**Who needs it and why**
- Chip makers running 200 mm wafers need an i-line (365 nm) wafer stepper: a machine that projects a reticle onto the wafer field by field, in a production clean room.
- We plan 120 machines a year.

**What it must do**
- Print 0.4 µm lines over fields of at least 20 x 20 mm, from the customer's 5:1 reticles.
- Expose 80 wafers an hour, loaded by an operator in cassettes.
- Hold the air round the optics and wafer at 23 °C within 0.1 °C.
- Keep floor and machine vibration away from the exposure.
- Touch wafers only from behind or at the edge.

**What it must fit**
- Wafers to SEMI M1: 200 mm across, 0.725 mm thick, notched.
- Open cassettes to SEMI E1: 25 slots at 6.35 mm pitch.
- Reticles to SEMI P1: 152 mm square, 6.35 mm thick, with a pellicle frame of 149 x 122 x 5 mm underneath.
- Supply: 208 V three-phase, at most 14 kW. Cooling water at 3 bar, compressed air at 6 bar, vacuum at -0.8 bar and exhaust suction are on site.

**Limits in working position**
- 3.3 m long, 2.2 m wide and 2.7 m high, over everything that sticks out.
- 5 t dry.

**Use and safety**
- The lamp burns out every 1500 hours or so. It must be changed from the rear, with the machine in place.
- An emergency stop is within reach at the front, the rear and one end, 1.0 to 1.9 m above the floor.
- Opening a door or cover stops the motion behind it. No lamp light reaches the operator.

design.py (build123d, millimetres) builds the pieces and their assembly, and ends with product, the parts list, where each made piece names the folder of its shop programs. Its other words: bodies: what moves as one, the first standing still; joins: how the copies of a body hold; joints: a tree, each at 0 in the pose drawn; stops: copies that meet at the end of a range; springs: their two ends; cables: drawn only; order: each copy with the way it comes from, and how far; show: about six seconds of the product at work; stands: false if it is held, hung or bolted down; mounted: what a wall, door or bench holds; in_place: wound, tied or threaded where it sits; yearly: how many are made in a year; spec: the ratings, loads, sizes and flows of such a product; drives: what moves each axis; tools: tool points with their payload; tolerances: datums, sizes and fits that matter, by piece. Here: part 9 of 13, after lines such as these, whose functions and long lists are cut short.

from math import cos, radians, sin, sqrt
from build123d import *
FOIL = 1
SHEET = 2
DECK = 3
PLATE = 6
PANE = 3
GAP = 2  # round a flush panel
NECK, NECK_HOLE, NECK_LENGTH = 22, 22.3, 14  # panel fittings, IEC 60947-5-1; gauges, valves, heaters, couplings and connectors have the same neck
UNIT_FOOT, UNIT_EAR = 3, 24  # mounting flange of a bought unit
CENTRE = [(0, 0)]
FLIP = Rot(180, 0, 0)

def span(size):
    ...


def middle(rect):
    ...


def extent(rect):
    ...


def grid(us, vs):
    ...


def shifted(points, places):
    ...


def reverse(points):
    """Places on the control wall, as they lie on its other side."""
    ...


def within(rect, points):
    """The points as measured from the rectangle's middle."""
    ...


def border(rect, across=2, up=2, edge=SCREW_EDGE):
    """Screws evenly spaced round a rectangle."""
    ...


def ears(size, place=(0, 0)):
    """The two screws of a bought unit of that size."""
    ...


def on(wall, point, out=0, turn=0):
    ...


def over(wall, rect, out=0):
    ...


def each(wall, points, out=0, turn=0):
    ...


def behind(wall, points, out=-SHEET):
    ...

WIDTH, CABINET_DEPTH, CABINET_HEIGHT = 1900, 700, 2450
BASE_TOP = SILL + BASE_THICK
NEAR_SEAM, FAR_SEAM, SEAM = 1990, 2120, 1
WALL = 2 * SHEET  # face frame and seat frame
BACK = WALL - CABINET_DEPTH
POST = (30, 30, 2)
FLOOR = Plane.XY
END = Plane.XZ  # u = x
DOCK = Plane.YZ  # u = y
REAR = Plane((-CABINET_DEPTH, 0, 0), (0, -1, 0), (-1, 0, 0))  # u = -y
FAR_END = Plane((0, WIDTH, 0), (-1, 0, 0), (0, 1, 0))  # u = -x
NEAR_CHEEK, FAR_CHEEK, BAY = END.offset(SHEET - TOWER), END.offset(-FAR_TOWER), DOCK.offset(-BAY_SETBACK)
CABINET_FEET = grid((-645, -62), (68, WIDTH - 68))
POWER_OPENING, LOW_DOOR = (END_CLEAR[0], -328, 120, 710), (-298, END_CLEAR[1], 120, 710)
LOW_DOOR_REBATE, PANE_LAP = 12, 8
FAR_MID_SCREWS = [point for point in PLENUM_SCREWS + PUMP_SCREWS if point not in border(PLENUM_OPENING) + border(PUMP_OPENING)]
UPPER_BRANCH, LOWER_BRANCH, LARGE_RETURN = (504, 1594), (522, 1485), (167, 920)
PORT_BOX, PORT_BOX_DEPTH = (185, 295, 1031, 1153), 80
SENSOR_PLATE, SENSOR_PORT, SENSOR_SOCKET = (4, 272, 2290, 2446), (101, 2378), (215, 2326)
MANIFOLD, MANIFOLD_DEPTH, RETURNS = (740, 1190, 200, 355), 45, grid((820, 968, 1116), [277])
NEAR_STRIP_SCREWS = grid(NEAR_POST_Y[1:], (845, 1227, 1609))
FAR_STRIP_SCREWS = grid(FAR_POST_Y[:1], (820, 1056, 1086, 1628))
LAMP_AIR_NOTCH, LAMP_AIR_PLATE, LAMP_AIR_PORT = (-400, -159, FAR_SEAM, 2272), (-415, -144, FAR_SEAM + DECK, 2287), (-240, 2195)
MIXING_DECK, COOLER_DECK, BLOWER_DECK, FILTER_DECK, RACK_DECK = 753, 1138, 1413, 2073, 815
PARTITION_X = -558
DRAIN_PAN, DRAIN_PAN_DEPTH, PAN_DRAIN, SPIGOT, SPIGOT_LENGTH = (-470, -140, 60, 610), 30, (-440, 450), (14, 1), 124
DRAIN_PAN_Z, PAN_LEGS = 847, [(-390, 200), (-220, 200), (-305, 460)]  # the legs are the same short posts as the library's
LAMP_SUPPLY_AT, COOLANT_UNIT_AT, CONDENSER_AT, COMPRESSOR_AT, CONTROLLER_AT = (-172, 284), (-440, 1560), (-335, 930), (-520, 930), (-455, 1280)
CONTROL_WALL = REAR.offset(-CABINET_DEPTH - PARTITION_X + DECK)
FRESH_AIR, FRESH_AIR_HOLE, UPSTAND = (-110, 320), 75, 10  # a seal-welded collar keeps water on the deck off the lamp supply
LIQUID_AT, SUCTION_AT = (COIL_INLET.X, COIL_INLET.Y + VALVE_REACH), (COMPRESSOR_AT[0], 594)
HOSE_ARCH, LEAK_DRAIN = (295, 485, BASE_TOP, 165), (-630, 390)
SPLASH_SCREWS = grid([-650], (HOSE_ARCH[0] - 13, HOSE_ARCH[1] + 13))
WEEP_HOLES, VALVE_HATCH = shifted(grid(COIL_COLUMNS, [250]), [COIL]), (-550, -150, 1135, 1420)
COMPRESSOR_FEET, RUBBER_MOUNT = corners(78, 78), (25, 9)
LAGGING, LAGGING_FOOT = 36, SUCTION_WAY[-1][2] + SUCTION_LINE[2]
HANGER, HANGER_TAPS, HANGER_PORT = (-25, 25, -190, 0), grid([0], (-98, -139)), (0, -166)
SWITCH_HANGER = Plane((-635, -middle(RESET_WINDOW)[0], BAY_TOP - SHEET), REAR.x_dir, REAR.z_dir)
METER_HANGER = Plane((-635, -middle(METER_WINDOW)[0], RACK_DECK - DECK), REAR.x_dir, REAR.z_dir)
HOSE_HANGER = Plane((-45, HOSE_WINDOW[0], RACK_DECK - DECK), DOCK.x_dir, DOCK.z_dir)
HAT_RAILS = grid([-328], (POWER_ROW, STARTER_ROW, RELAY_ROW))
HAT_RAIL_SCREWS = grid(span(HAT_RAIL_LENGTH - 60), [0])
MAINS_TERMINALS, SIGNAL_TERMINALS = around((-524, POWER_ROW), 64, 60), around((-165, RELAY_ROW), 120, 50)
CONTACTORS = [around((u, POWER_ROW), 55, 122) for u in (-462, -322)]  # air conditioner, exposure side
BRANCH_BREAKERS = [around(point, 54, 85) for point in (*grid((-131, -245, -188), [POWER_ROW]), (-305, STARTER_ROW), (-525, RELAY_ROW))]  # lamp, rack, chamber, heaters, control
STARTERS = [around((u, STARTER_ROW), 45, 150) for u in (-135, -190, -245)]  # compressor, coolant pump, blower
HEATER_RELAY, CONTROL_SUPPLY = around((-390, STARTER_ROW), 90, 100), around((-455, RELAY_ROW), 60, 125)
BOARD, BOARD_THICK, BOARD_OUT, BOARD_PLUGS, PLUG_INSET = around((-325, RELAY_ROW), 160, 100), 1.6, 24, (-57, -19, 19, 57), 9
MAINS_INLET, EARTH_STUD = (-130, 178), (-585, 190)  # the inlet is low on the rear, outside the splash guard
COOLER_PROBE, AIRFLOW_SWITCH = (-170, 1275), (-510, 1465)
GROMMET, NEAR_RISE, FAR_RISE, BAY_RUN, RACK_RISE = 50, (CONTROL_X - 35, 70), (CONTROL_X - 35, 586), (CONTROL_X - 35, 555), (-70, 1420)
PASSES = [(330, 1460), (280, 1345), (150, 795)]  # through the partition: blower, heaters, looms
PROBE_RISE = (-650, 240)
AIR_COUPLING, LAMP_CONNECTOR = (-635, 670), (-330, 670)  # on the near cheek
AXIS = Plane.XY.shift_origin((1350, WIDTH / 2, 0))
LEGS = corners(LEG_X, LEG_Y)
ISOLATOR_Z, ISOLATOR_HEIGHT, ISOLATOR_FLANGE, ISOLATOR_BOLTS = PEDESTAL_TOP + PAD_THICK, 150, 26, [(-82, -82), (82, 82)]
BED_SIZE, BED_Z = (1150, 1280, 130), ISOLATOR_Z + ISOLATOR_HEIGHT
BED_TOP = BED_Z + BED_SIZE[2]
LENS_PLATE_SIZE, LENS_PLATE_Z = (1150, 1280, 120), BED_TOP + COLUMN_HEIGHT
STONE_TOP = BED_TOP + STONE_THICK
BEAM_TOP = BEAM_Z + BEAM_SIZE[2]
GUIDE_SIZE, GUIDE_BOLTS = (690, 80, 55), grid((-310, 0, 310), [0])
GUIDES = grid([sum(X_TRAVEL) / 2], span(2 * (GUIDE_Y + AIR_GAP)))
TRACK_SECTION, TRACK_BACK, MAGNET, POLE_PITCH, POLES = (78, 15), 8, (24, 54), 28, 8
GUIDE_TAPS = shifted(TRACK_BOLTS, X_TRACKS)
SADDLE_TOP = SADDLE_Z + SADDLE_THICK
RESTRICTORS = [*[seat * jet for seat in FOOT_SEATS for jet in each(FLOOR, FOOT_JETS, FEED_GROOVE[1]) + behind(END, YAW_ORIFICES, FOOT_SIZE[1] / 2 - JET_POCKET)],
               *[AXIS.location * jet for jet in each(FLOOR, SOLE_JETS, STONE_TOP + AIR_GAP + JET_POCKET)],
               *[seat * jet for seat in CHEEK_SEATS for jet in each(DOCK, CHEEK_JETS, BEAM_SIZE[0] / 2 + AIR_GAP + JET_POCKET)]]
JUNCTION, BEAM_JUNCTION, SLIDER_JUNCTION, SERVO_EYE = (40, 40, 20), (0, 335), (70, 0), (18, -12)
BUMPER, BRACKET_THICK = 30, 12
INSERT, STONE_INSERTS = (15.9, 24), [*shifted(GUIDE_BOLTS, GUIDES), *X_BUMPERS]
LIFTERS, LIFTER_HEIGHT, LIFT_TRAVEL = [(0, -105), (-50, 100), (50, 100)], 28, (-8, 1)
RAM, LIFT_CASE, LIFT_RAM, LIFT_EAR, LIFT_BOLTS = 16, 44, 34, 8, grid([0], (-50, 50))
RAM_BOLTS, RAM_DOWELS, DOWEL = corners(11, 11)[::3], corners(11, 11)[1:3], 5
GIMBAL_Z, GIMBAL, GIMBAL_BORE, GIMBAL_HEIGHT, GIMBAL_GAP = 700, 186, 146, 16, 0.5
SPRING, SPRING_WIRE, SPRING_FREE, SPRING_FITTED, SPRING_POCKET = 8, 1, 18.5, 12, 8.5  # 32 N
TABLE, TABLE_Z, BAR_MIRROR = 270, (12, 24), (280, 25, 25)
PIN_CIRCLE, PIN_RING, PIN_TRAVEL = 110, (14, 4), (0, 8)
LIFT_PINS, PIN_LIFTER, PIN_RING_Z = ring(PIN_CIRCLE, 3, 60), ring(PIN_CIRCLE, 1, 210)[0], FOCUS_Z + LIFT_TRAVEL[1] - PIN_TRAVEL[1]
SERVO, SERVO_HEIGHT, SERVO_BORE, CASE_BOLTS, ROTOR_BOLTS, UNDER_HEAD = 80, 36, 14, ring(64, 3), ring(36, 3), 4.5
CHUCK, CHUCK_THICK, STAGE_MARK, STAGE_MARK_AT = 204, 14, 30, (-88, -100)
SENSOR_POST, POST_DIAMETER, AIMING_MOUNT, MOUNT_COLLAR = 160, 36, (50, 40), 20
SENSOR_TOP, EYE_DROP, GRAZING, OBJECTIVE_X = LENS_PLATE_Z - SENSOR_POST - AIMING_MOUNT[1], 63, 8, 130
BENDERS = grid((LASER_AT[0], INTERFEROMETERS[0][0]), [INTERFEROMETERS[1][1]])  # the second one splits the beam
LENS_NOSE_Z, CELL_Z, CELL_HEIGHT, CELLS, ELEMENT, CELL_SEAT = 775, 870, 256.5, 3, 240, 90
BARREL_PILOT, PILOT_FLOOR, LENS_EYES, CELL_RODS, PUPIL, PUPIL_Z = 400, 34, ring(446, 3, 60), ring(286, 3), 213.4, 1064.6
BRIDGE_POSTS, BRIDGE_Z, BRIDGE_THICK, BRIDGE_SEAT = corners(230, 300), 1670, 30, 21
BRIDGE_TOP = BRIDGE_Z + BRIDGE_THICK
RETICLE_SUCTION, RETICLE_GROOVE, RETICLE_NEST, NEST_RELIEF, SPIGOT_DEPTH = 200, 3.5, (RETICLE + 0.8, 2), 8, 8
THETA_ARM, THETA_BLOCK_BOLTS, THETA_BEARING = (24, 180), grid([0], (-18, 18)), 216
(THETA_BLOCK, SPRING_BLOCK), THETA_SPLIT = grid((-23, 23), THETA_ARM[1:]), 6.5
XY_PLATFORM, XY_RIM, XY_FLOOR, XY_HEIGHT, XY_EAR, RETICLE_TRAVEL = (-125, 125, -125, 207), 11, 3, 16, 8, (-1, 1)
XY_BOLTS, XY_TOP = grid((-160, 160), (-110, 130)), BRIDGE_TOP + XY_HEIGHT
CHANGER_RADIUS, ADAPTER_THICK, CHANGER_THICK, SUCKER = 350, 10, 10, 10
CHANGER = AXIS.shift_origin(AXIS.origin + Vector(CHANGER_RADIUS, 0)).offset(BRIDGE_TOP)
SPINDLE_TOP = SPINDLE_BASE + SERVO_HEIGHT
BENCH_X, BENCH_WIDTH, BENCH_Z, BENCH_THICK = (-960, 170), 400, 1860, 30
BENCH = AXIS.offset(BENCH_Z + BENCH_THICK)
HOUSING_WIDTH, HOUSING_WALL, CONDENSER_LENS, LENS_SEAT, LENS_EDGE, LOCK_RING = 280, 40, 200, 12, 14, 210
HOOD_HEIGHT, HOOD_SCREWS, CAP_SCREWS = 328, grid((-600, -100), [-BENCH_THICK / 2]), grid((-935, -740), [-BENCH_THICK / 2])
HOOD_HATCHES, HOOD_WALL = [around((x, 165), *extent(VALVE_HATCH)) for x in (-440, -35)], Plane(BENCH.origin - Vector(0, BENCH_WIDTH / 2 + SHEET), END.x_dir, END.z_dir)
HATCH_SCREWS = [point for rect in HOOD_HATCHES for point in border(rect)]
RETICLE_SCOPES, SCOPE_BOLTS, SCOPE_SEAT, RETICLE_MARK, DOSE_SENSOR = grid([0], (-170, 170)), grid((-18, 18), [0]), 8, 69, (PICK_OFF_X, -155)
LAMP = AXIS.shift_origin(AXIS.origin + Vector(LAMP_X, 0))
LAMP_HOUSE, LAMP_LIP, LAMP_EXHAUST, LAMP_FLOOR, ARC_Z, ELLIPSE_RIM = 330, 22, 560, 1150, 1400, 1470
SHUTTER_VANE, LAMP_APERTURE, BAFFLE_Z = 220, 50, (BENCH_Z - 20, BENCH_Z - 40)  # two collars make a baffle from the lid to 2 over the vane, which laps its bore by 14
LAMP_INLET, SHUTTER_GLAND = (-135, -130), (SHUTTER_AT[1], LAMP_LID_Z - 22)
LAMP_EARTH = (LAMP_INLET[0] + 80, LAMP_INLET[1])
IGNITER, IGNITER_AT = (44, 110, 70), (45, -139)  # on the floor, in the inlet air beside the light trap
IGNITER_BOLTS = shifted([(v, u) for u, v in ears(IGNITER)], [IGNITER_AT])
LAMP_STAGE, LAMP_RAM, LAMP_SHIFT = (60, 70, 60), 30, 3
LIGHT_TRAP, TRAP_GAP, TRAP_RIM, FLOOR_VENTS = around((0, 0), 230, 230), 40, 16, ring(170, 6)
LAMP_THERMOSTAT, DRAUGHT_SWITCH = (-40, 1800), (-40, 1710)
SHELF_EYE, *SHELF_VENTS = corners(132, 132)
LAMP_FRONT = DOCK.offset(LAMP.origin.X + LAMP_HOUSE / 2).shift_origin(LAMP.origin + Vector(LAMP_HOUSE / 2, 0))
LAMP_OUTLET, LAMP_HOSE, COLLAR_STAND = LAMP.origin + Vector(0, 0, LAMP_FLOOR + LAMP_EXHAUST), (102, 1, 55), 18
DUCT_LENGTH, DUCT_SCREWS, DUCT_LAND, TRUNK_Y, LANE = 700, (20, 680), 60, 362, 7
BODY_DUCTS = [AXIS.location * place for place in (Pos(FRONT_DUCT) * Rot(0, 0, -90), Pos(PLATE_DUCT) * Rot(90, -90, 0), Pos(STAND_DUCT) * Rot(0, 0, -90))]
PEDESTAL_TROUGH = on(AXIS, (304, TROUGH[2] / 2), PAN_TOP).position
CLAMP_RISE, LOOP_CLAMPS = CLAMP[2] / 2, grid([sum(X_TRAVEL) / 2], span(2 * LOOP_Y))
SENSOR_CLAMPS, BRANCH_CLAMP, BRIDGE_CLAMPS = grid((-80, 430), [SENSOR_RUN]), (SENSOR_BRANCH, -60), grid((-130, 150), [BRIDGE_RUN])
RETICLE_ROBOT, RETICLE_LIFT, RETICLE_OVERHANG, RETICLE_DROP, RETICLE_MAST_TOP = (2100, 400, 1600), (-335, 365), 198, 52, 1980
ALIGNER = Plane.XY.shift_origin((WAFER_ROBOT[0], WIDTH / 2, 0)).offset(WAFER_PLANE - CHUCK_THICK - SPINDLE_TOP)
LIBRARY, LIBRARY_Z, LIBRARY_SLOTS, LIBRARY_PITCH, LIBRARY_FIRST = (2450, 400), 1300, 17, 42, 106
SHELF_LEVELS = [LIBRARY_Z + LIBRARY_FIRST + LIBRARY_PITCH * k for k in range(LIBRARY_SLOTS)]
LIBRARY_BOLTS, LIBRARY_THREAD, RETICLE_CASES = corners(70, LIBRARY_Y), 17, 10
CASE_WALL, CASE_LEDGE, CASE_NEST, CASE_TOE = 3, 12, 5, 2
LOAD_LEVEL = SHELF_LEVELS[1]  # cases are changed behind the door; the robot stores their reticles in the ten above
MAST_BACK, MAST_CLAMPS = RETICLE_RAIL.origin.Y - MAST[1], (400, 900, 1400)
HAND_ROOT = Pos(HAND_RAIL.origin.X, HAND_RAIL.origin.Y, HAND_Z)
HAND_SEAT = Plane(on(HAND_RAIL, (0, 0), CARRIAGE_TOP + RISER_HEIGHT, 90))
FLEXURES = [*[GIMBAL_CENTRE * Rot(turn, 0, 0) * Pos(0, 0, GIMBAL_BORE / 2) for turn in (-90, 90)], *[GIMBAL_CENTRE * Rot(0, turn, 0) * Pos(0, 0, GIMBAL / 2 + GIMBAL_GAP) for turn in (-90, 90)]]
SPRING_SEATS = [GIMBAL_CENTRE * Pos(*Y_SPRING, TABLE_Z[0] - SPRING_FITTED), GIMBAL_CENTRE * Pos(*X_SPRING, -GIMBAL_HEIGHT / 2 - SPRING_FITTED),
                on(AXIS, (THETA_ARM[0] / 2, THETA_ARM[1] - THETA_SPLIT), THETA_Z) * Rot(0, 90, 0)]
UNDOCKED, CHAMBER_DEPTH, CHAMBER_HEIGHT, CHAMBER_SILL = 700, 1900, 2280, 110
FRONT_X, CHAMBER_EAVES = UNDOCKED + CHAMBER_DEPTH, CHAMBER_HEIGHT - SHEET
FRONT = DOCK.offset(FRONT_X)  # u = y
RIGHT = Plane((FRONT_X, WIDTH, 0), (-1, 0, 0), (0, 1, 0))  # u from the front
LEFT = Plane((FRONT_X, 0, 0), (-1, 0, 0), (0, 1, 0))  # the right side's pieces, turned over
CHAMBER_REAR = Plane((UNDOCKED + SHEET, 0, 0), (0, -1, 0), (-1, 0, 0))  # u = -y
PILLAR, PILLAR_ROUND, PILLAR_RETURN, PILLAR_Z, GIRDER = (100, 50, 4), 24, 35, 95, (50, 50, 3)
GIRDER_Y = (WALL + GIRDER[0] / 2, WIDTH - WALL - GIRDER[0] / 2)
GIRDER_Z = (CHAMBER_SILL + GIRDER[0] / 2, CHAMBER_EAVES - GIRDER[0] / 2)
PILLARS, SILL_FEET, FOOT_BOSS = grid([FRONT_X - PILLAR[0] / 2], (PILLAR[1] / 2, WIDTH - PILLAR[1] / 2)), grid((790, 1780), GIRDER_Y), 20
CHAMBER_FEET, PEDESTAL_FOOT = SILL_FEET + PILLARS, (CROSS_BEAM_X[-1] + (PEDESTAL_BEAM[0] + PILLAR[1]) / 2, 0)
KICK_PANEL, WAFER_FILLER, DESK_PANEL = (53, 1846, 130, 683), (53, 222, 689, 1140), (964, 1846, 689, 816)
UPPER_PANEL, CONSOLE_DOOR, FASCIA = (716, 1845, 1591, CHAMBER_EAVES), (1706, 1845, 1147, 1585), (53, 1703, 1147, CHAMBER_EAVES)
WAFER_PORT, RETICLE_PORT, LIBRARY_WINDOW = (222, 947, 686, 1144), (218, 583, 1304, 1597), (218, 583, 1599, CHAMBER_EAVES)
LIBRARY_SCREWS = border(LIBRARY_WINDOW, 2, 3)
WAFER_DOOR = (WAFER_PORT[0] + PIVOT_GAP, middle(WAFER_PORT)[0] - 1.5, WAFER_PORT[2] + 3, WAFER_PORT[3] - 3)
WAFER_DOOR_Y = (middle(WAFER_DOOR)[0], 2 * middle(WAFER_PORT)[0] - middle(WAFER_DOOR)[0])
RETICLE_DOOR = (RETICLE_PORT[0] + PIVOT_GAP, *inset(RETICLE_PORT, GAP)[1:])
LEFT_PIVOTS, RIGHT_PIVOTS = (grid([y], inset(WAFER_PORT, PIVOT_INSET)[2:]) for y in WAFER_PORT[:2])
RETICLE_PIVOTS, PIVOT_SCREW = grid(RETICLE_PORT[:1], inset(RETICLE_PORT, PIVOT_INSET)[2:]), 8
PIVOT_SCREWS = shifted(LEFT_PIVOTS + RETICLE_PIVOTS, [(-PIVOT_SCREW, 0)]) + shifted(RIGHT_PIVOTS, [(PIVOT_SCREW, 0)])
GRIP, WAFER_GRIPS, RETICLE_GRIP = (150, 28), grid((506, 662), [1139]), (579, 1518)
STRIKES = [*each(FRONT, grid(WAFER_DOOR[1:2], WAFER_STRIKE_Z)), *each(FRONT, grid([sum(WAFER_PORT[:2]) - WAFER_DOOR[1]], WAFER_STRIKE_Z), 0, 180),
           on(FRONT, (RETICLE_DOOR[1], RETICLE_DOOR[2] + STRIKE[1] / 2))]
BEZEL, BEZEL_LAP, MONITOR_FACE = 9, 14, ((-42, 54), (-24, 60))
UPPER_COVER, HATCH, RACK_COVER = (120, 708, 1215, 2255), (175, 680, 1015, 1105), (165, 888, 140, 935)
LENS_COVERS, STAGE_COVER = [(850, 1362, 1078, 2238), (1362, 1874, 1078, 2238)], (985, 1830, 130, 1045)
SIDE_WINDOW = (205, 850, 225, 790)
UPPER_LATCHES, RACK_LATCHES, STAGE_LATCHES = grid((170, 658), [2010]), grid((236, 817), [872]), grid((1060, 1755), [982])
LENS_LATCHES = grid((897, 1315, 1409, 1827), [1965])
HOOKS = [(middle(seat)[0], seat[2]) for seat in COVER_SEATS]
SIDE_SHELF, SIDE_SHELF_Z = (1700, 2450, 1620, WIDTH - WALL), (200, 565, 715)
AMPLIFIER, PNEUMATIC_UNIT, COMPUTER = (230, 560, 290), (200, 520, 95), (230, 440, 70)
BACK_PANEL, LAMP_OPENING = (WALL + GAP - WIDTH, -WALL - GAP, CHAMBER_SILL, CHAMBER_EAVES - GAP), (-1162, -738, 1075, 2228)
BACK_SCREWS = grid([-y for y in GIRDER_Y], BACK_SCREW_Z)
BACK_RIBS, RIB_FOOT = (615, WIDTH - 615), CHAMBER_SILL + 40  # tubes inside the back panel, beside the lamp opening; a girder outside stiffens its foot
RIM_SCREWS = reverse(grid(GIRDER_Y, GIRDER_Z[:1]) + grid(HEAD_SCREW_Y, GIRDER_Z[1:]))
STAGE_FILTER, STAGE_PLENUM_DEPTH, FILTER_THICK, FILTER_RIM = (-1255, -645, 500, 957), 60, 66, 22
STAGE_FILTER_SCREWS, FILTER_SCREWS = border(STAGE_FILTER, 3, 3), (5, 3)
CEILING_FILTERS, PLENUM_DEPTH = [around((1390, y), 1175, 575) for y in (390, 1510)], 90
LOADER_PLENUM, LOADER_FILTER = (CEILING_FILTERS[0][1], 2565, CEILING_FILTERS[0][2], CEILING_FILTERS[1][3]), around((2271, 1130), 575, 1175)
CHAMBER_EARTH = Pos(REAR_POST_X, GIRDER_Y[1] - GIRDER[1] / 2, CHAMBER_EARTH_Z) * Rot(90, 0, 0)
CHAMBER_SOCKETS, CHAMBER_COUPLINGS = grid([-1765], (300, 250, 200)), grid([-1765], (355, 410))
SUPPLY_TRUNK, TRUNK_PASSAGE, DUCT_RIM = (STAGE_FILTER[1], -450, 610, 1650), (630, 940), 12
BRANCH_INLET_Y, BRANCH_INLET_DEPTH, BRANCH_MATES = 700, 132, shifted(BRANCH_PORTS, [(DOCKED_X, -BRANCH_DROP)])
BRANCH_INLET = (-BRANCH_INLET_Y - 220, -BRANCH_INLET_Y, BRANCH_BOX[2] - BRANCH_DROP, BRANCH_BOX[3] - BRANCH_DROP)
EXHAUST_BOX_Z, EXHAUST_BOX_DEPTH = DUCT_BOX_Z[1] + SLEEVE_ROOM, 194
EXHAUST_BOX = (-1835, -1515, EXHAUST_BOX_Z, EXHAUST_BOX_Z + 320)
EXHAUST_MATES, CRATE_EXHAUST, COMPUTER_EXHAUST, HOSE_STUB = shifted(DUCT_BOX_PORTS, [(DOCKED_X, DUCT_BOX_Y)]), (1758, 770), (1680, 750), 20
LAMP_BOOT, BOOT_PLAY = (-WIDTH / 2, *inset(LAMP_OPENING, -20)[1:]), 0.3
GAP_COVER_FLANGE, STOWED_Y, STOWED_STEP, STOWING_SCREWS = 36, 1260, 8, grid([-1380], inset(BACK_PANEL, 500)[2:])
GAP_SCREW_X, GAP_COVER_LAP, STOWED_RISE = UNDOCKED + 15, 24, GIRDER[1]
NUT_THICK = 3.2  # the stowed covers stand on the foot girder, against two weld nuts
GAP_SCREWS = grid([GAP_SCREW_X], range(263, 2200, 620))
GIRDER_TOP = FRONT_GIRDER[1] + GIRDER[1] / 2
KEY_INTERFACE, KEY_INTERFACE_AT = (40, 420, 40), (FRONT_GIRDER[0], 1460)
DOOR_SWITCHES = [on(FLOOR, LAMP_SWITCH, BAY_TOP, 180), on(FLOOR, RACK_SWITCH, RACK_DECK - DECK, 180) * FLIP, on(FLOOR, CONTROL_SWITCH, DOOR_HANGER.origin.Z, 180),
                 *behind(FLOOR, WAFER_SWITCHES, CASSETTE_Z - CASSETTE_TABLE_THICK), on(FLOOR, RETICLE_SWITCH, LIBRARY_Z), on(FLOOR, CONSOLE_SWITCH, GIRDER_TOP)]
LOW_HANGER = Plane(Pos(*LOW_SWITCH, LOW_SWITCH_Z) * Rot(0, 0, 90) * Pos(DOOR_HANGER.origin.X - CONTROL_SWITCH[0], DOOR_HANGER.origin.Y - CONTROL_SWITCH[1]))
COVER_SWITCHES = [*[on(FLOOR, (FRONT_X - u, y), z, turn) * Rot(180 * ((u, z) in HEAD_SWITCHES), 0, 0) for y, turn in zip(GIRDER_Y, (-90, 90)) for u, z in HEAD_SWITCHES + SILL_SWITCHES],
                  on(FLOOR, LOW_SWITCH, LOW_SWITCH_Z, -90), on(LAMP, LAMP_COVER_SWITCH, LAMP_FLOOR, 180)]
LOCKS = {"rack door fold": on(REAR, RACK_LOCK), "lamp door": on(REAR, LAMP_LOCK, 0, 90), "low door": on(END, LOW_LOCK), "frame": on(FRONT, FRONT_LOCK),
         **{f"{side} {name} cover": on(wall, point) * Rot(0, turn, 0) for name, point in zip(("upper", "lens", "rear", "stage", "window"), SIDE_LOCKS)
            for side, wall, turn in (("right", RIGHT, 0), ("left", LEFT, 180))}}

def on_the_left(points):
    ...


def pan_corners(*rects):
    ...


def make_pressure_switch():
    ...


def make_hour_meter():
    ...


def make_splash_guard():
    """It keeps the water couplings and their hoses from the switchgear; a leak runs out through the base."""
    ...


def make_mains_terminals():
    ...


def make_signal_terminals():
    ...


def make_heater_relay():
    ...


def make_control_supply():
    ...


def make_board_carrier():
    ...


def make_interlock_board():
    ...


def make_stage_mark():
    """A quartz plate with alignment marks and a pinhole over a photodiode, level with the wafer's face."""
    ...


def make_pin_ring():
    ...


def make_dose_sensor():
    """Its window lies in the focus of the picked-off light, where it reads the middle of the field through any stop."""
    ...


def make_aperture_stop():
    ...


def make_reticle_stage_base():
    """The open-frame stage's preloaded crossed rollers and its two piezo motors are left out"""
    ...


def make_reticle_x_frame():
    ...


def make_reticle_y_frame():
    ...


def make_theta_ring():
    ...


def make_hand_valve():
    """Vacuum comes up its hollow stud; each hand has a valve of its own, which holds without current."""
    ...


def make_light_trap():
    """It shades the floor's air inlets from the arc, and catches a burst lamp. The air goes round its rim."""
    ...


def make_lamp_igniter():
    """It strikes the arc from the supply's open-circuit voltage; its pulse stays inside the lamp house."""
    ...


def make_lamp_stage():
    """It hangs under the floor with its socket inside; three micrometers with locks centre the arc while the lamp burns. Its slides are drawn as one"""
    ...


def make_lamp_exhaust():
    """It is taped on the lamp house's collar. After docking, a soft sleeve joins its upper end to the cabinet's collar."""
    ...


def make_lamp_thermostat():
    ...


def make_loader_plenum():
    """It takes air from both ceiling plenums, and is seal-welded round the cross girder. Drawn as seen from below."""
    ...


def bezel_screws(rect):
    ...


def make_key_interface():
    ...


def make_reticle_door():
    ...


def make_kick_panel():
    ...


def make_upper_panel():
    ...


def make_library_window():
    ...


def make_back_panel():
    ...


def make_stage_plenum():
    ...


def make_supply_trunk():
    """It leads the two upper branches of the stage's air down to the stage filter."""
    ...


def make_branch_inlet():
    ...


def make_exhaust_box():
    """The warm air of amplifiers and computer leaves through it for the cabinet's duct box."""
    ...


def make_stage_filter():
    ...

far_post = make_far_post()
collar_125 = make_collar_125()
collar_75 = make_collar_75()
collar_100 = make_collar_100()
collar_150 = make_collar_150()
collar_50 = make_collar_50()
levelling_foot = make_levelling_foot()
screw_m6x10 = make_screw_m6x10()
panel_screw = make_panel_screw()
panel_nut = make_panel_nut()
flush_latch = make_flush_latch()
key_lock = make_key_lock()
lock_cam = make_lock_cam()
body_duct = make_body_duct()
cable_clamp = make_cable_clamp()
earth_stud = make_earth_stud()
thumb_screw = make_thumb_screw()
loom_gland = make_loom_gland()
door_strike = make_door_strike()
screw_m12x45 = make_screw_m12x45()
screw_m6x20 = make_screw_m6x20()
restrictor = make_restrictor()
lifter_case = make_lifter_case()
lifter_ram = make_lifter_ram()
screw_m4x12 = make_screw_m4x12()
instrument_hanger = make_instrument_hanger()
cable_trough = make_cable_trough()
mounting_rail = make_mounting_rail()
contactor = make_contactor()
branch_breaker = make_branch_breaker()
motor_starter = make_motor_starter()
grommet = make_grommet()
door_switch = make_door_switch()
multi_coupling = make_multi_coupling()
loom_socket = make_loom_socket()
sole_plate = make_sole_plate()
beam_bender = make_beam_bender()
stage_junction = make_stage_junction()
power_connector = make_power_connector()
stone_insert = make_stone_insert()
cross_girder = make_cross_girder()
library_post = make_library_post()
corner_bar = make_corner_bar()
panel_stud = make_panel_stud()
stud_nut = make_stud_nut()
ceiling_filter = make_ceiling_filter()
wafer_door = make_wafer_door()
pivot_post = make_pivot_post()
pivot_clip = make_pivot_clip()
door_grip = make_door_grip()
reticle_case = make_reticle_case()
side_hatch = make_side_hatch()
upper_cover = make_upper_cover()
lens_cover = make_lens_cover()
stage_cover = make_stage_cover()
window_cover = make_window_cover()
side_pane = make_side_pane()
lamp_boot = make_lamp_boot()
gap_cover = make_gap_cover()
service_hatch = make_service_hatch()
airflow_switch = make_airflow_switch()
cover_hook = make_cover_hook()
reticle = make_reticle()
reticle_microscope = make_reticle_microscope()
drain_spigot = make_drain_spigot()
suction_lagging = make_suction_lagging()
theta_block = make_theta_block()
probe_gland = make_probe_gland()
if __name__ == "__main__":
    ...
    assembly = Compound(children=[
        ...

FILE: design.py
        *[over(FLOOR, SIDE_SHELF, z + UNIT_FOOT) * Pos(y, x) * screw_m6x10 for z, unit in zip(SIDE_SHELF_Z, (AMPLIFIER, PNEUMATIC_UNIT, COMPUTER)) for x, y in ears(unit)],  # Screw M6x10
        on(FRONT, (WAFER_DOOR_Y[0], middle(WAFER_DOOR)[1])) * wafer_door,  # Wafer door-1
        *[place * pivot_post for place in each(FRONT, LEFT_PIVOTS)],  # Pivot post
        *[place * pivot_clip for place in each(FRONT, LEFT_PIVOTS)],  # Pivot clip
        on(FRONT, WAFER_GRIPS[0]) * door_grip,  # Door grip-1
        on(FRONT, (WAFER_DOOR_Y[1], middle(WAFER_DOOR)[1])) * wafer_door,  # Wafer door-2
        *[place * pivot_post for place in each(FRONT, RIGHT_PIVOTS, 0, 180)],  # Pivot post
        *[place * pivot_clip for place in each(FRONT, RIGHT_PIVOTS, 0, 180)],  # Pivot clip
        on(FRONT, WAFER_GRIPS[1]) * door_grip,  # Door grip-2
        over(FRONT, RETICLE_DOOR) * make_reticle_door(),  # Reticle door-1
        *[place * pivot_post for place in each(FRONT, RETICLE_PIVOTS)],  # Pivot post
        *[place * pivot_clip for place in each(FRONT, RETICLE_PIVOTS)],  # Pivot clip
        on(FRONT, RETICLE_GRIP, 0, -90) * door_grip,  # Door grip-3
        *[place * panel_screw for place in behind(FRONT, PIVOT_SCREWS, -WALL)],  # Panel screw
        over(FRONT, KICK_PANEL) * make_kick_panel(),  # Kick panel-1
        *[place * panel_stud for place in behind(FRONT, border(KICK_PANEL), 0)],  # Panel stud
        over(FRONT, UPPER_PANEL) * make_upper_panel(),  # Upper panel-1
        *[place * panel_stud for place in behind(FRONT, border(UPPER_PANEL), 0)],  # Panel stud
        *[place * stud_nut for place in behind(FRONT, border(KICK_PANEL) + border(UPPER_PANEL), -WALL)],  # Stud nut
        *[on(FLOOR, LIBRARY, z) * reticle_case for z in SHELF_LEVELS[-RETICLE_CASES:]],  # Reticle case
        over(FRONT, LIBRARY_WINDOW, PANE - SHEET) * make_library_window(),  # Library window-1
        *[place * panel_screw for place in each(FRONT, LIBRARY_SCREWS, PANE - SHEET)],  # Panel screw
        over(RIGHT, HATCH) * side_hatch,  # Side hatch-1
        over(LEFT, HATCH, SHEET) * side_hatch,  # Side hatch-2
        *[place * panel_screw for place in each(RIGHT, border(HATCH)) + on_the_left(border(HATCH))],  # Panel screw
        over(RIGHT, UPPER_COVER) * upper_cover,  # Upper cover-1
        *[place * flush_latch for place in each(RIGHT, UPPER_LATCHES)],  # Flush latch
        over(LEFT, UPPER_COVER, SHEET) * upper_cover,  # Upper cover-2
        *[place * flush_latch for place in on_the_left(UPPER_LATCHES)],  # Flush latch
        over(RIGHT, LENS_COVERS[0]) * lens_cover,  # Lens cover-1
        *[place * flush_latch for place in each(RIGHT, LENS_LATCHES[:2])],  # Flush latch
        over(LEFT, LENS_COVERS[0], SHEET) * lens_cover,  # Lens cover-2
        *[place * flush_latch for place in on_the_left(LENS_LATCHES[:2])],  # Flush latch
        over(RIGHT, LENS_COVERS[1]) * lens_cover,  # Lens cover-3
        *[place * flush_latch for place in each(RIGHT, LENS_LATCHES[2:])],  # Flush latch
        over(LEFT, LENS_COVERS[1], SHEET) * lens_cover,  # Lens cover-4
        *[place * flush_latch for place in on_the_left(LENS_LATCHES[2:])],  # Flush latch
        over(RIGHT, STAGE_COVER) * stage_cover,  # Stage cover-1
        *[place * flush_latch for place in each(RIGHT, STAGE_LATCHES)],  # Flush latch
        over(LEFT, STAGE_COVER, SHEET) * stage_cover,  # Stage cover-2
        *[place * flush_latch for place in on_the_left(STAGE_LATCHES)],  # Flush latch
        over(RIGHT, RACK_COVER) * window_cover,  # Window cover-1
        over(RIGHT, SIDE_WINDOW, -SHEET) * side_pane,  # Side pane-1
        *[place * flush_latch for place in each(RIGHT, RACK_LATCHES)],  # Flush latch
        over(LEFT, RACK_COVER, SHEET) * window_cover,  # Window cover-2
        over(LEFT, SIDE_WINDOW, SHEET + PANE) * side_pane,  # Side pane-2
        *[place * flush_latch for place in on_the_left(RACK_LATCHES)],  # Flush latch
        over(CHAMBER_REAR, BACK_PANEL) * make_back_panel(),  # Back panel-1
        *[place * collar_125 for place in behind(DOCK, RETURNS, CHAMBER_REAR.origin.X)],  # Collar 125
        over(CHAMBER_REAR, STAGE_FILTER, STAGE_PLENUM_DEPTH) * make_stage_plenum(),  # Stage plenum-1
        on(CHAMBER_REAR, *reverse([LOWER_BRANCH]), STAGE_PLENUM_DEPTH) * collar_100,  # Collar 100-5
        over(CHAMBER_REAR, STAGE_FILTER, -SHEET) * FLIP * make_stage_filter(),  # Stage filter-1
        *[place * panel_screw for place in behind(CHAMBER_REAR, STAGE_FILTER_SCREWS, -WALL)],  # Panel screw
        *[place * panel_screw for place in each(CHAMBER_REAR, BACK_SCREWS)],  # Panel screw
        *[place * loom_socket for place in each(CHAMBER_REAR, CHAMBER_SOCKETS[1:])],  # Loom socket
        *[place * multi_coupling for place in each(CHAMBER_REAR, CHAMBER_COUPLINGS)],  # Multi coupling
        on(NEAR_CHEEK, AIR_COUPLING, -SHEET) * FLIP * multi_coupling,  # Multi coupling-3
        on(HOSE_HANGER, HANGER_PORT) * multi_coupling,  # Multi coupling-4
        on(NEAR_CHEEK, LAMP_CONNECTOR, -SHEET) * FLIP * power_connector,  # Power connector-1
        *[place * panel_nut for place in each(NEAR_CHEEK, [AIR_COUPLING, LAMP_CONNECTOR]) + behind(HOSE_HANGER, [HANGER_PORT], -PLATE)],  # Panel nut
        *[place * mounting_rail for place in each(CONTROL_WALL, HAT_RAILS)],  # Mounting rail
        *[place * panel_screw for place in each(CONTROL_WALL, shifted(HAT_RAIL_SCREWS, HAT_RAILS), FOIL)],  # Panel screw
        over(CONTROL_WALL, MAINS_TERMINALS) * make_mains_terminals(),  # Mains terminals-1
        *[over(CONTROL_WALL, rect) * contactor for rect in CONTACTORS],  # Contactor
        *[over(CONTROL_WALL, rect) * branch_breaker for rect in BRANCH_BREAKERS],  # Branch breaker
        *[over(CONTROL_WALL, rect) * motor_starter for rect in STARTERS],  # Motor starter
        over(CONTROL_WALL, HEATER_RELAY) * make_heater_relay(),  # Heater relay-1
        over(CONTROL_WALL, CONTROL_SUPPLY) * make_control_supply(),  # Control supply-1
        over(CONTROL_WALL, SIGNAL_TERMINALS) * make_signal_terminals(),  # Signal terminals-1
        over(CONTROL_WALL, BOARD) * make_board_carrier(),  # Board carrier-1
        over(CONTROL_WALL, BOARD, BOARD_OUT) * make_interlock_board(),  # Interlock board-1
        *[place * grommet for place in each(FLOOR, [NEAR_RISE, FAR_RISE], MIXING_DECK) + each(FLOOR, [RACK_RISE], RACK_DECK)],  # Grommet
        *[place * grommet for place in each(DOCK, PASSES, PARTITION_X) + [on(wall, BAY_RUN) for wall in (NEAR_CHEEK, FAR_CHEEK)]],  # Grommet
        on(CONTROL_WALL, COOLER_PROBE) * probe_gland,  # Probe gland-2
        on(CONTROL_WALL, AIRFLOW_SWITCH) * airflow_switch,  # Airflow switch-1
        on(SWITCH_HANGER, HANGER_TAPS[0]) * make_pressure_switch(),  # Pressure switch-1
        on(METER_HANGER, HANGER_TAPS[1]) * make_hour_meter(),  # Hour meter-1
        *[place * door_switch for place in DOOR_SWITCHES],  # Door switch
        on(FLOOR, KEY_INTERFACE_AT, GIRDER_TOP) * make_key_interface(),  # Key interface-1
        *[place * screw_m6x10 for place in each(FLOOR, ears(KEY_INTERFACE, KEY_INTERFACE_AT), GIRDER_TOP + UNIT_FOOT)],  # Screw M6x10
        *[place * earth_stud for place in (on(CONTROL_WALL, EARTH_STUD), CHAMBER_EARTH, on(LAMP, LAMP_EARTH, LAMP_FLOOR, 90))],  # Earth stud
        on(FLOOR, PROBE_RISE, FILTER_DECK) * loom_gland,  # Loom gland-4
        on(FLOOR, PROBE_RISE, FILTER_DECK - DECK) * FLIP * panel_nut,  # Panel nut
        on(FLOOR, PROBE_RISE, NEAR_SEAM) * FLIP * loom_gland,  # Loom gland-5
        on(FLOOR, PROBE_RISE, NEAR_SEAM + DECK) * panel_nut,  # Panel nut
        on(AXIS, BENDERS[0], BED_TOP + AIMING_MOUNT[1]) * FLIP * beam_bender,  # Beam bender-1
        *[place * beam_bender for place in each(AXIS, BENDERS, SENSOR_TOP)],  # Beam bender
        *[place * stage_junction for place in each(AXIS, grid([0], span(2 * BEAM_JUNCTION[1])), BEAM_TOP + BRACKET_THICK)],  # Stage junction
        on(AXIS, SLIDER_JUNCTION, SADDLE_TOP) * stage_junction,  # Stage junction-3
        *[on(AXIS, point, BENCH_Z, turn) * reticle_microscope for point, turn in zip(RETICLE_SCOPES, (0, 180))],  # Reticle microscope
        on(BENCH, DOSE_SENSOR, 0, 90) * make_dose_sensor(),  # Dose sensor-1
        on(LAMP, LAMP_INLET, LAMP_FLOOR - PLATE) * FLIP * power_connector,  # Power connector-2
        on(LAMP_FRONT, SHUTTER_GLAND) * loom_gland,  # Loom gland-6
        on(LAMP_FRONT, SHUTTER_GLAND, -SHEET) * FLIP * panel_nut,  # Panel nut
        *[place * stone_insert for place in each(AXIS, STONE_INSERTS, STONE_TOP - 1)],  # Stone insert
        on(DOCK, SENSOR_SOCKET, SHEET) * loom_socket,  # Loom socket-6
        *[place * key_lock for place in LOCKS.values()],  # Key lock
        *[place * lock_cam for place in LOCKS.values()],  # Lock cam
        Pos(PEDESTAL_TROUGH) * END.location * cable_trough,  # Cable trough-6
        *[place * body_duct for place in BODY_DUCTS],  # Body duct
        *[place * Pos(0, FOIL, z) * Rot(-90, 0, 0) * screw_m6x10 for place in BODY_DUCTS for z in DUCT_SCREWS],  # Screw M6x10
        *[place * cable_clamp for place in each(AXIS, LOOP_CLAMPS, BED_TOP, 90) + each(AXIS, BRIDGE_CLAMPS, BRIDGE_TOP, 90)],  # Cable clamp
        *[place * FLIP * cable_clamp for place in each(AXIS, SENSOR_CLAMPS, LENS_PLATE_Z, 90) + each(AXIS, [BRANCH_CLAMP], LENS_PLATE_Z)],  # Cable clamp
        on(AXIS, STAGE_MARK_AT, GIMBAL_Z + TABLE_Z[1]) * make_stage_mark(),  # Stage mark-1
        over(FLOOR, LOADER_PLENUM, CHAMBER_EAVES - PLENUM_DEPTH) * FLIP * make_loader_plenum(),  # Loader plenum-1
        on(FLOOR, middle(LOADER_FILTER), CHAMBER_EAVES - PLENUM_DEPTH, 90) * FLIP * ceiling_filter,  # Ceiling filter-3
        *[Pos(RETICLE_ROBOT[0], MAST_BACK, z) * Rot(90, 0, 0) * cable_clamp for z in MAST_CLAMPS],  # Cable clamp
        *[place * panel_screw for place in behind(FLOOR, border(LOADER_FILTER, *FILTER_SCREWS[::-1]), CHAMBER_EAVES - PLENUM_DEPTH - SHEET)],  # Panel screw
        on(AXIS, PEDESTAL_FOOT, PILLAR_Z, 90) * sole_plate,  # Sole plate-7
        *[place * sole_plate for place in each(FLOOR, CABINET_FEET, BASE_TOP + FOOT_BOSS)],  # Sole plate
        on(AXIS, PEDESTAL_FOOT) * levelling_foot,  # Levelling foot-11
        *[place * door_strike for place in STRIKES],  # Door strike
        on(REAR, MAINS_INLET) * power_connector,  # Power connector-3
        on(CHAMBER_REAR, CHAMBER_SOCKETS[0]) * power_connector,  # Power connector-4
        on(LAMP, SHELF_EYE, ELLIPSE_RIM) * grommet,  # Grommet-9
        over(CHAMBER_REAR, SUPPLY_TRUNK, STAGE_PLENUM_DEPTH) * make_supply_trunk(),  # Supply trunk-1
        on(CHAMBER_REAR, *reverse([UPPER_BRANCH]), STAGE_PLENUM_DEPTH) * collar_75,  # Collar 75-2
        on(CHAMBER_REAR, *reverse([LARGE_RETURN])) * collar_150,  # Collar 150-7
        on(CHAMBER_REAR, *reverse([middle(PORT_BOX)])) * collar_100,  # Collar 100-6
        over(CHAMBER_REAR, BRANCH_INLET, STAGE_PLENUM_DEPTH + BRANCH_INLET_DEPTH) * make_branch_inlet(),  # Branch inlet-1
        *[place * collar_100 for place in each(END, BRANCH_MATES, -BRANCH_INLET_Y)],  # Collar 100
        over(CHAMBER_REAR, EXHAUST_BOX, EXHAUST_BOX_DEPTH) * make_exhaust_box(),  # Exhaust box-1
        *[place * collar_125 for place in behind(FLOOR, EXHAUST_MATES, EXHAUST_BOX_Z)],  # Collar 125
        on(DOCK, CRATE_EXHAUST, UNDOCKED + WALL) * collar_75,  # Collar 75-3
        on(DOCK, COMPUTER_EXHAUST, UNDOCKED + WALL) * collar_50,  # Collar 50-3
        over(CHAMBER_REAR, LAMP_BOOT, SHEET) * lamp_boot,  # Lamp boot-1
        over(CHAMBER_REAR, LAMP_BOOT) * Pos(-extent(LAMP_BOOT)[0], 0) * Rot(0, 180, 0) * lamp_boot,  # Lamp boot-2
        *[on(FLOOR, (CHAMBER_REAR.origin.X - NUT_THICK - SHEET * k, STOWED_Y + STOWED_STEP * k), BACK_PANEL[3] + STOWED_RISE, -90) * FLIP * gap_cover for k in (0, 1)],  # Gap cover
        *[place * thumb_screw for place in each(CHAMBER_REAR, STOWING_SCREWS, WALL + NUT_THICK)],  # Thumb screw

        *[over(HOOD_WALL, rect, SHEET) * service_hatch for rect in HOOD_HATCHES],  # Service hatch
        *[place * panel_screw for place in each(HOOD_WALL, HATCH_SCREWS, SHEET)],  # Panel screw
        on(LAMP, (0, 0), LAMP_FLOOR) * collar_75,  # Collar 75-4
        on(LAMP, (0, 0), LAMP_FLOOR + TRAP_GAP) * FLIP * make_light_trap(),  # Light trap-1
        on(LAMP, (0, 0), LAMP_FLOOR - PLATE) * FLIP * make_lamp_stage(),  # Lamp stage-1
        *[place * screw_m6x10 for place in behind(LAMP, ears(LAMP_STAGE), LAMP_FLOOR - PLATE - UNIT_FOOT)],  # Screw M6x10
        on(LAMP_FRONT, LAMP_THERMOSTAT) * make_lamp_thermostat(),  # Lamp thermostat-1
        on(LAMP_FRONT, DRAUGHT_SWITCH) * airflow_switch,  # Airflow switch-2
        *[place * cover_hook for place in each(RIGHT, HOOKS) + on_the_left(HOOKS)],  # Cover hook
        over(LOW_HANGER, HANGER) * instrument_hanger,  # Instrument hanger-5
        *[place * door_switch for place in COVER_SWITCHES],  # Door switch
        on(FLOOR, LIBRARY, LOAD_LEVEL) * reticle_case,  # Reticle case-11
        on(FLOOR, LIBRARY, LOAD_LEVEL + CASE_LEDGE) * reticle,  # Reticle-2
        on(FLOOR, LIQUID_AT, DRAIN_PAN_Z + SHEET) * drain_spigot,  # Drain spigot-2
        on(FLOOR, SUCTION_AT, MIXING_DECK) * suction_lagging,  # Suction lagging-1
        on(FLOOR, SUCTION_AT, LAGGING_FOOT) * suction_lagging,  # Suction lagging-2
        over(NEAR_CHEEK, VALVE_HATCH, -SHEET) * service_hatch,  # Service hatch-3
        *[place * panel_screw for place in behind(NEAR_CHEEK, border(VALVE_HATCH), -WALL)],  # Panel screw
        Pos(BACK, middle(HOSE_ARCH)[0], BASE_TOP) * make_splash_guard(),  # Splash guard-1
        *[place * screw_m6x20 for place in behind(AXIS, shifted(SCOPE_BOLTS, RETICLE_SCOPES), BENCH_Z - SCOPE_SEAT)],  # Screw M6x20
        on(AXIS, (0, 0), PUPIL_Z) * make_aperture_stop(),  # Aperture stop-1
        on(AXIS, (0, 0), BRIDGE_TOP) * make_reticle_stage_base(),  # Reticle stage base-1
        on(AXIS, (0, 0), BRIDGE_TOP) * make_reticle_x_frame(),  # Reticle x frame-1
        on(AXIS, (0, 0), BRIDGE_TOP) * make_reticle_y_frame(),  # Reticle y frame-1
        on(AXIS, (0, 0), XY_TOP - SPIGOT_DEPTH) * make_theta_ring(),  # Theta ring-1
        on(AXIS, SPRING_BLOCK, XY_TOP) * theta_block,  # Theta block-2
        *[place * screw_m4x12 for place in each(AXIS, shifted(THETA_BLOCK_BOLTS, [SPRING_BLOCK]), XY_TOP + UNDER_HEAD)],  # Screw M4x12
        *[place * screw_m6x20 for place in each(AXIS, XY_BOLTS, BRIDGE_TOP + XY_EAR)],  # Screw M6x20
        *[on(seat, RAM_BOLTS[1], LIFTER_HEIGHT + UNDER_HEAD) * screw_m4x12 for seat in (CHANGER, ALIGNER, Plane(HAND_ROOT).offset(-LIFTER_HEIGHT))],  # Screw M4x12
        *[place * screw_m6x20 for seat in (CHANGER, ALIGNER, HAND_SEAT) for place in each(seat, LIFT_BOLTS, LIFT_EAR)],  # Screw M6x20
        on(CHANGER, (0, 0), SPINDLE_TOP + CHANGER_THICK) * make_hand_valve(),  # Hand valve-1
        *[place * panel_screw for place in each(FLOOR, SPLASH_SCREWS, BASE_TOP + SHEET)],  # Panel screw
        *[place * library_post for place in each(FLOOR, PAN_LEGS, MIXING_DECK)],  # Library post
        *[place * screw_m6x20 for place in each(FLOOR, shifted(COMPRESSOR_FEET, [COMPRESSOR_AT]), BASE_TOP + RUBBER_MOUNT[1] + UNIT_FOOT)],  # Screw M6x20
        on(CONTROL_WALL, COOLER_PROBE, -DECK) * FLIP * panel_nut,  # Panel nut
        *[place * panel_screw for place in each(DOCK, NEAR_STRIP_SCREWS + FAR_STRIP_SCREWS, SHEET)],  # Panel screw
        on(LAMP, (0, LAMP_HOUSE / 2 + COLLAR_STAND), LAMP_OUTLET.Z) * Rot(90, 0, 0) * collar_100,  # Collar 100-9
        on(FAR_CHEEK, LAMP_AIR_PORT, COLLAR_STAND) * FLIP * collar_100,  # Collar 100-10
        on(LAMP, (0, LAMP_HOUSE / 2 + GAP), LAMP_OUTLET.Z) * make_lamp_exhaust(),  # Lamp exhaust-1
        *[on(LAMP, (0, 0), z) * collar_50 for z in BAFFLE_Z],  # Collar 50
        *[on(BENCH, (x, side * (BENCH_WIDTH / 2 + SHEET)), z) * Rot(-90 * side, 0, 0) * panel_screw for side in (-1, 1) for x, z in CAP_SCREWS],  # Panel screw
        on(AXIS, PIN_LIFTER, SADDLE_TOP) * lifter_case,  # Lifter case-4
        on(AXIS, PIN_LIFTER, PIN_RING_Z - LIFTER_HEIGHT) * lifter_ram,  # Lifter ram-4
        on(AXIS, (0, 0), PIN_RING_Z) * make_pin_ring(),  # Pin ring-1
        on(AXIS, PIN_LIFTER, PIN_RING_Z + PIN_RING[1]) * screw_m4x12,  # Screw M4x12-85
        *[place * restrictor for place in RESTRICTORS],  # Restrictor
        on(END, (middle(LOW_DOOR)[0], LOW_DOOR[2] + LOW_DOOR_REBATE)) * cover_hook,  # Cover hook-11
        on(FLOOR, FRESH_AIR, MIXING_DECK + UPSTAND) * FLIP * collar_75,  # Collar 75-5
        on(END, (CHAMBER_REAR.origin.X - GIRDER[0] / 2, GIRDER_Z[0]), GIRDER[0] / 2 - GIRDER_Y[1]) * cross_girder,  # Cross girder-3
        *[place * stud_nut for place in each(CHAMBER_REAR, STOWING_SCREWS)],  # Stud nut
        *[place * far_post for place in each(FLOOR, grid([UNDOCKED + WALL + POST[0] / 2], BACK_RIBS), RIB_FOOT)],  # Far post
        *[place * panel_screw for place in each(CHAMBER_REAR, RIM_SCREWS)],  # Panel screw
        *[place * screw_m4x12 for place in each(END, GAP_SCREWS) + behind(END, GAP_SCREWS, -WIDTH)],  # Screw M4x12
        *[place * panel_nut for place in behind(REAR, [MAINS_INLET], -WALL)],  # Panel nut
        *[place * panel_screw for place in each(FAR_END, FAR_MID_SCREWS)],  # Panel screw
        *[place * panel_nut for place in behind(CHAMBER_REAR, CHAMBER_SOCKETS + CHAMBER_COUPLINGS)],  # Panel nut
        *[place * corner_bar for place in each(FLOOR, pan_corners(DRAIN_PAN), DRAIN_PAN_Z + PLENUM_DEPTH)],  # Corner bar
        *[place * corner_bar for place in each(FLOOR, pan_corners(*CEILING_FILTERS, LOADER_PLENUM), CHAMBER_EAVES)],  # Corner bar
        on(LAMP, IGNITER_AT, LAMP_FLOOR, 90) * make_lamp_igniter(),  # Lamp igniter-1
        *[place * screw_m6x10 for place in each(LAMP, IGNITER_BOLTS, LAMP_FLOOR + UNIT_FOOT)],  # Screw M6x10
        *[place * screw_m6x20 for place in each(AXIS, shifted(GUIDE_TAPS[2:], GUIDES), STONE_TOP + GUIDE_SIZE[2] + TRACK_BACK)],  # Screw M6x20
        *[place * screw_m12x45 for place in each(AXIS, shifted(ISOLATOR_BOLTS, LEGS), ISOLATOR_Z + ISOLATOR_FLANGE)],  # Screw M12x45
        *[place * screw_m12x45 for place in behind(AXIS, shifted(ISOLATOR_BOLTS, LEGS), BED_Z - ISOLATOR_FLANGE)],  # Screw M12x45
        *[place * screw_m12x45 for place in each(AXIS, BRIDGE_POSTS, BRIDGE_Z + BRIDGE_SEAT)],  # Screw M12x45
    ])


# ---- Materials and finishes
CREAM, CREAM_STEEL = ("steel DC01", "#d9d5c9 paint"), ("mild steel S235", "#d9d5c9 paint")
ZINC, ZINC_STEEL, GREY = ("steel DC01", "zinc steel"), ("mild steel S235", "zinc steel"), ("steel DC01", "#8d9092 paint")
BLACK_SHEET, BLACK_STEEL, BARREL_STEEL = ("steel DC01", "black paint"), ("mild steel S235", "#2a2928 paint"), ("cast iron GJL-300", "blackened steel")
STAINLESS, IRON, GREY_STEEL = ("stainless steel 304", "stainless steel"), ("cast iron GJL-300", "dark grey paint"), ("mild steel S235", "#5f5a54 paint")
ANODISED, BLACK_ANODISED, HARD_ANODISED = ("aluminium 6061-T6", "aluminium"), ("aluminium 6061-T6", "black anodised aluminium"), ("aluminium 7075-T6", "#5c5a52 anodised aluminium")
COPPER, RUBBER, DARK_ACRYLIC = ("copper", "copper"), ("rubber EPDM", "black rubber"), ("acrylic", "#2e3036 clear")
ALUMINA, SMOKED, CLEAR_ACRYLIC = ("ceramic Al2O3", "#efe9d8 ceramic"), ("acrylic", "#5a5c59 clear"), ("acrylic", "clear")
PITCH = {4: 0.7, 6: 1, 8: 1.25, 10: 1, 12: 1.75, 16: 2, NECK: 1.5, LOCK_RING: 1.5}
X, Y, Z = Vector(1, 0, 0), Vector(0, 1, 0), Vector(0, 0, 1)


def made(folder, kind, threads=()):
    return {"folder": folder, "material": kind[0], "finish": kind[1], **({"threads": threads} if threads else {})}


def bought(name, grams, finish, threads=(), material="steel"):
    return {"bought": name, "grams": grams, "finish": finish, "material": material, **({"threads": threads} if threads else {})}


def optic(name, grams, finish="clear"):
    return bought(name, grams, finish, material="glass")


def prop(name, grams, finish, material):
    return {**bought(name, grams, finish, material=material), "prop": True}


def tapped(size, points, start, end, pitch=None):
    return [{"male": False, "d": size, "pitch": pitch or PITCH[size], "from": [x, y, start], "to": [x, y, end]} for x, y in points]


def stud(size, start, end, pitch=None):
    return [{**thread, "male": True} for thread in tapped(size, CENTRE, start, end, pitch)]


def bezel_threads(rect):
    return tapped(4, within(rect, bezel_screws(rect)), 0, BEZEL - 1.5)


def copies(name, first, last):
    return [f"{name}-{number}" for number in range(first, last + 1)]


def joined(how, carriers):
    return [[copy, carrier, how] for carrier, carried in carriers.items() for copy in carried]


def put_cam(number, *moves, depth=18):
    """A lock's cam goes in from behind the closed door, and is turned shut."""
    place = list(LOCKS.values())[number - 1]
    outward = place.z_axis.direction
    return {"put": [f"Lock cam-{number}"], "turn": {"at": list(place.position), "axis": list(outward), "angle": 90}, "path": [list(move) for move in (-depth * outward, *moves)]}


def put_pivot(number, move):
    """The two like halves of a flexure pivot go in as one."""
    halves = [put([f"Flexure half-{number + len(FLEXURES)}"]), put([f"Flexure half-{number}"], move)]
    return [{"group": f"pivot {number}", "steps": halves}, put([f"@pivot {number}"], move)]


def put(names, *moves):
    """A step of assembly; the moves lead from the place outward."""
    if len(moves) == 1:
        return {"put": names, "from": list(moves[0].normalized()), "travel": round(moves[0].length, 1)}
    return {"put": names, **({"path": [list(move) for move in moves]} if moves else {})}


def put_mounted(mount, glass, side, *moves):
    """The glass is cemented into its mount, and the two are lowered into place."""
    group = f"mounted {glass}"
    stop = [put(["Aperture stop-1"], 30 * Z)] if glass == ELEMENTS[1] else []
    return [{"group": group, "steps": [put([mount]), put([glass], 400 * side), *stop]}, put([f"@{group}"], *moves)]


def put_bearing(name, *moves):
    """An air bearing takes its restrictors before it goes in."""
    first, last = JETTED[name]
    jets = [put([f"Restrictor-{k}"], -10 * RESTRICTORS[k - 1].z_axis.direction) for k in range(first, last + 1)]
    return [{"group": f"fitted {name}", "steps": [put([name]), *jets]}, put([f"@fitted {name}"], *moves)]


def put_cells(*cells):
    """Each half of the barrel is filled in turn, so that no cell passes their joint."""
    return [step for cell in cells for step in put_mounted(f"Lens cell-{cell}", ELEMENTS[cell], Z, 2.5 * CELL_HEIGHT * Z)]


def joint(kind, name, parent, child, place, axis, travel=None, **more):
    return {"name": name, "type": kind, "on": parent, "moves": child, "at": list(place.position), "axis": list(axis), **({"range": list(travel)} if travel else {}), **more}


def unlocked(*doors):
    return {f"{door} lock": 90 for door in doors}


def drive(name, by, rated, peak, speed, brake=False):
    return {"joint": name, "by": by, "rated": rated, "peak": peak, "speed": speed, "brake": brake}


def servo(name, number, speed):
    return drive(name, [f"Servo case-{number}", f"Servo rotor-{number}"], 2, 5, speed)


def lift_table(name, number):
    return drive(name, [f"Lift table case-{number}", f"Lift table ram-{number}"], 50, 110, 20)


def preload(number, foot, head):
    seat = SPRING_SEATS[number - 1]
    return {"copy": f"Preload spring-{number}", "from": [foot, list(seat.position)], "to": [head, list((seat * Pos(0, 0, SPRING_FITTED)).position)]}


def piezo(name, number, arm):
    return drive(name, [f"Piezo case-{number}", f"Piezo tip-{number}"], round(0.05 * arm, 1), round(0.05 * arm, 1), 1)
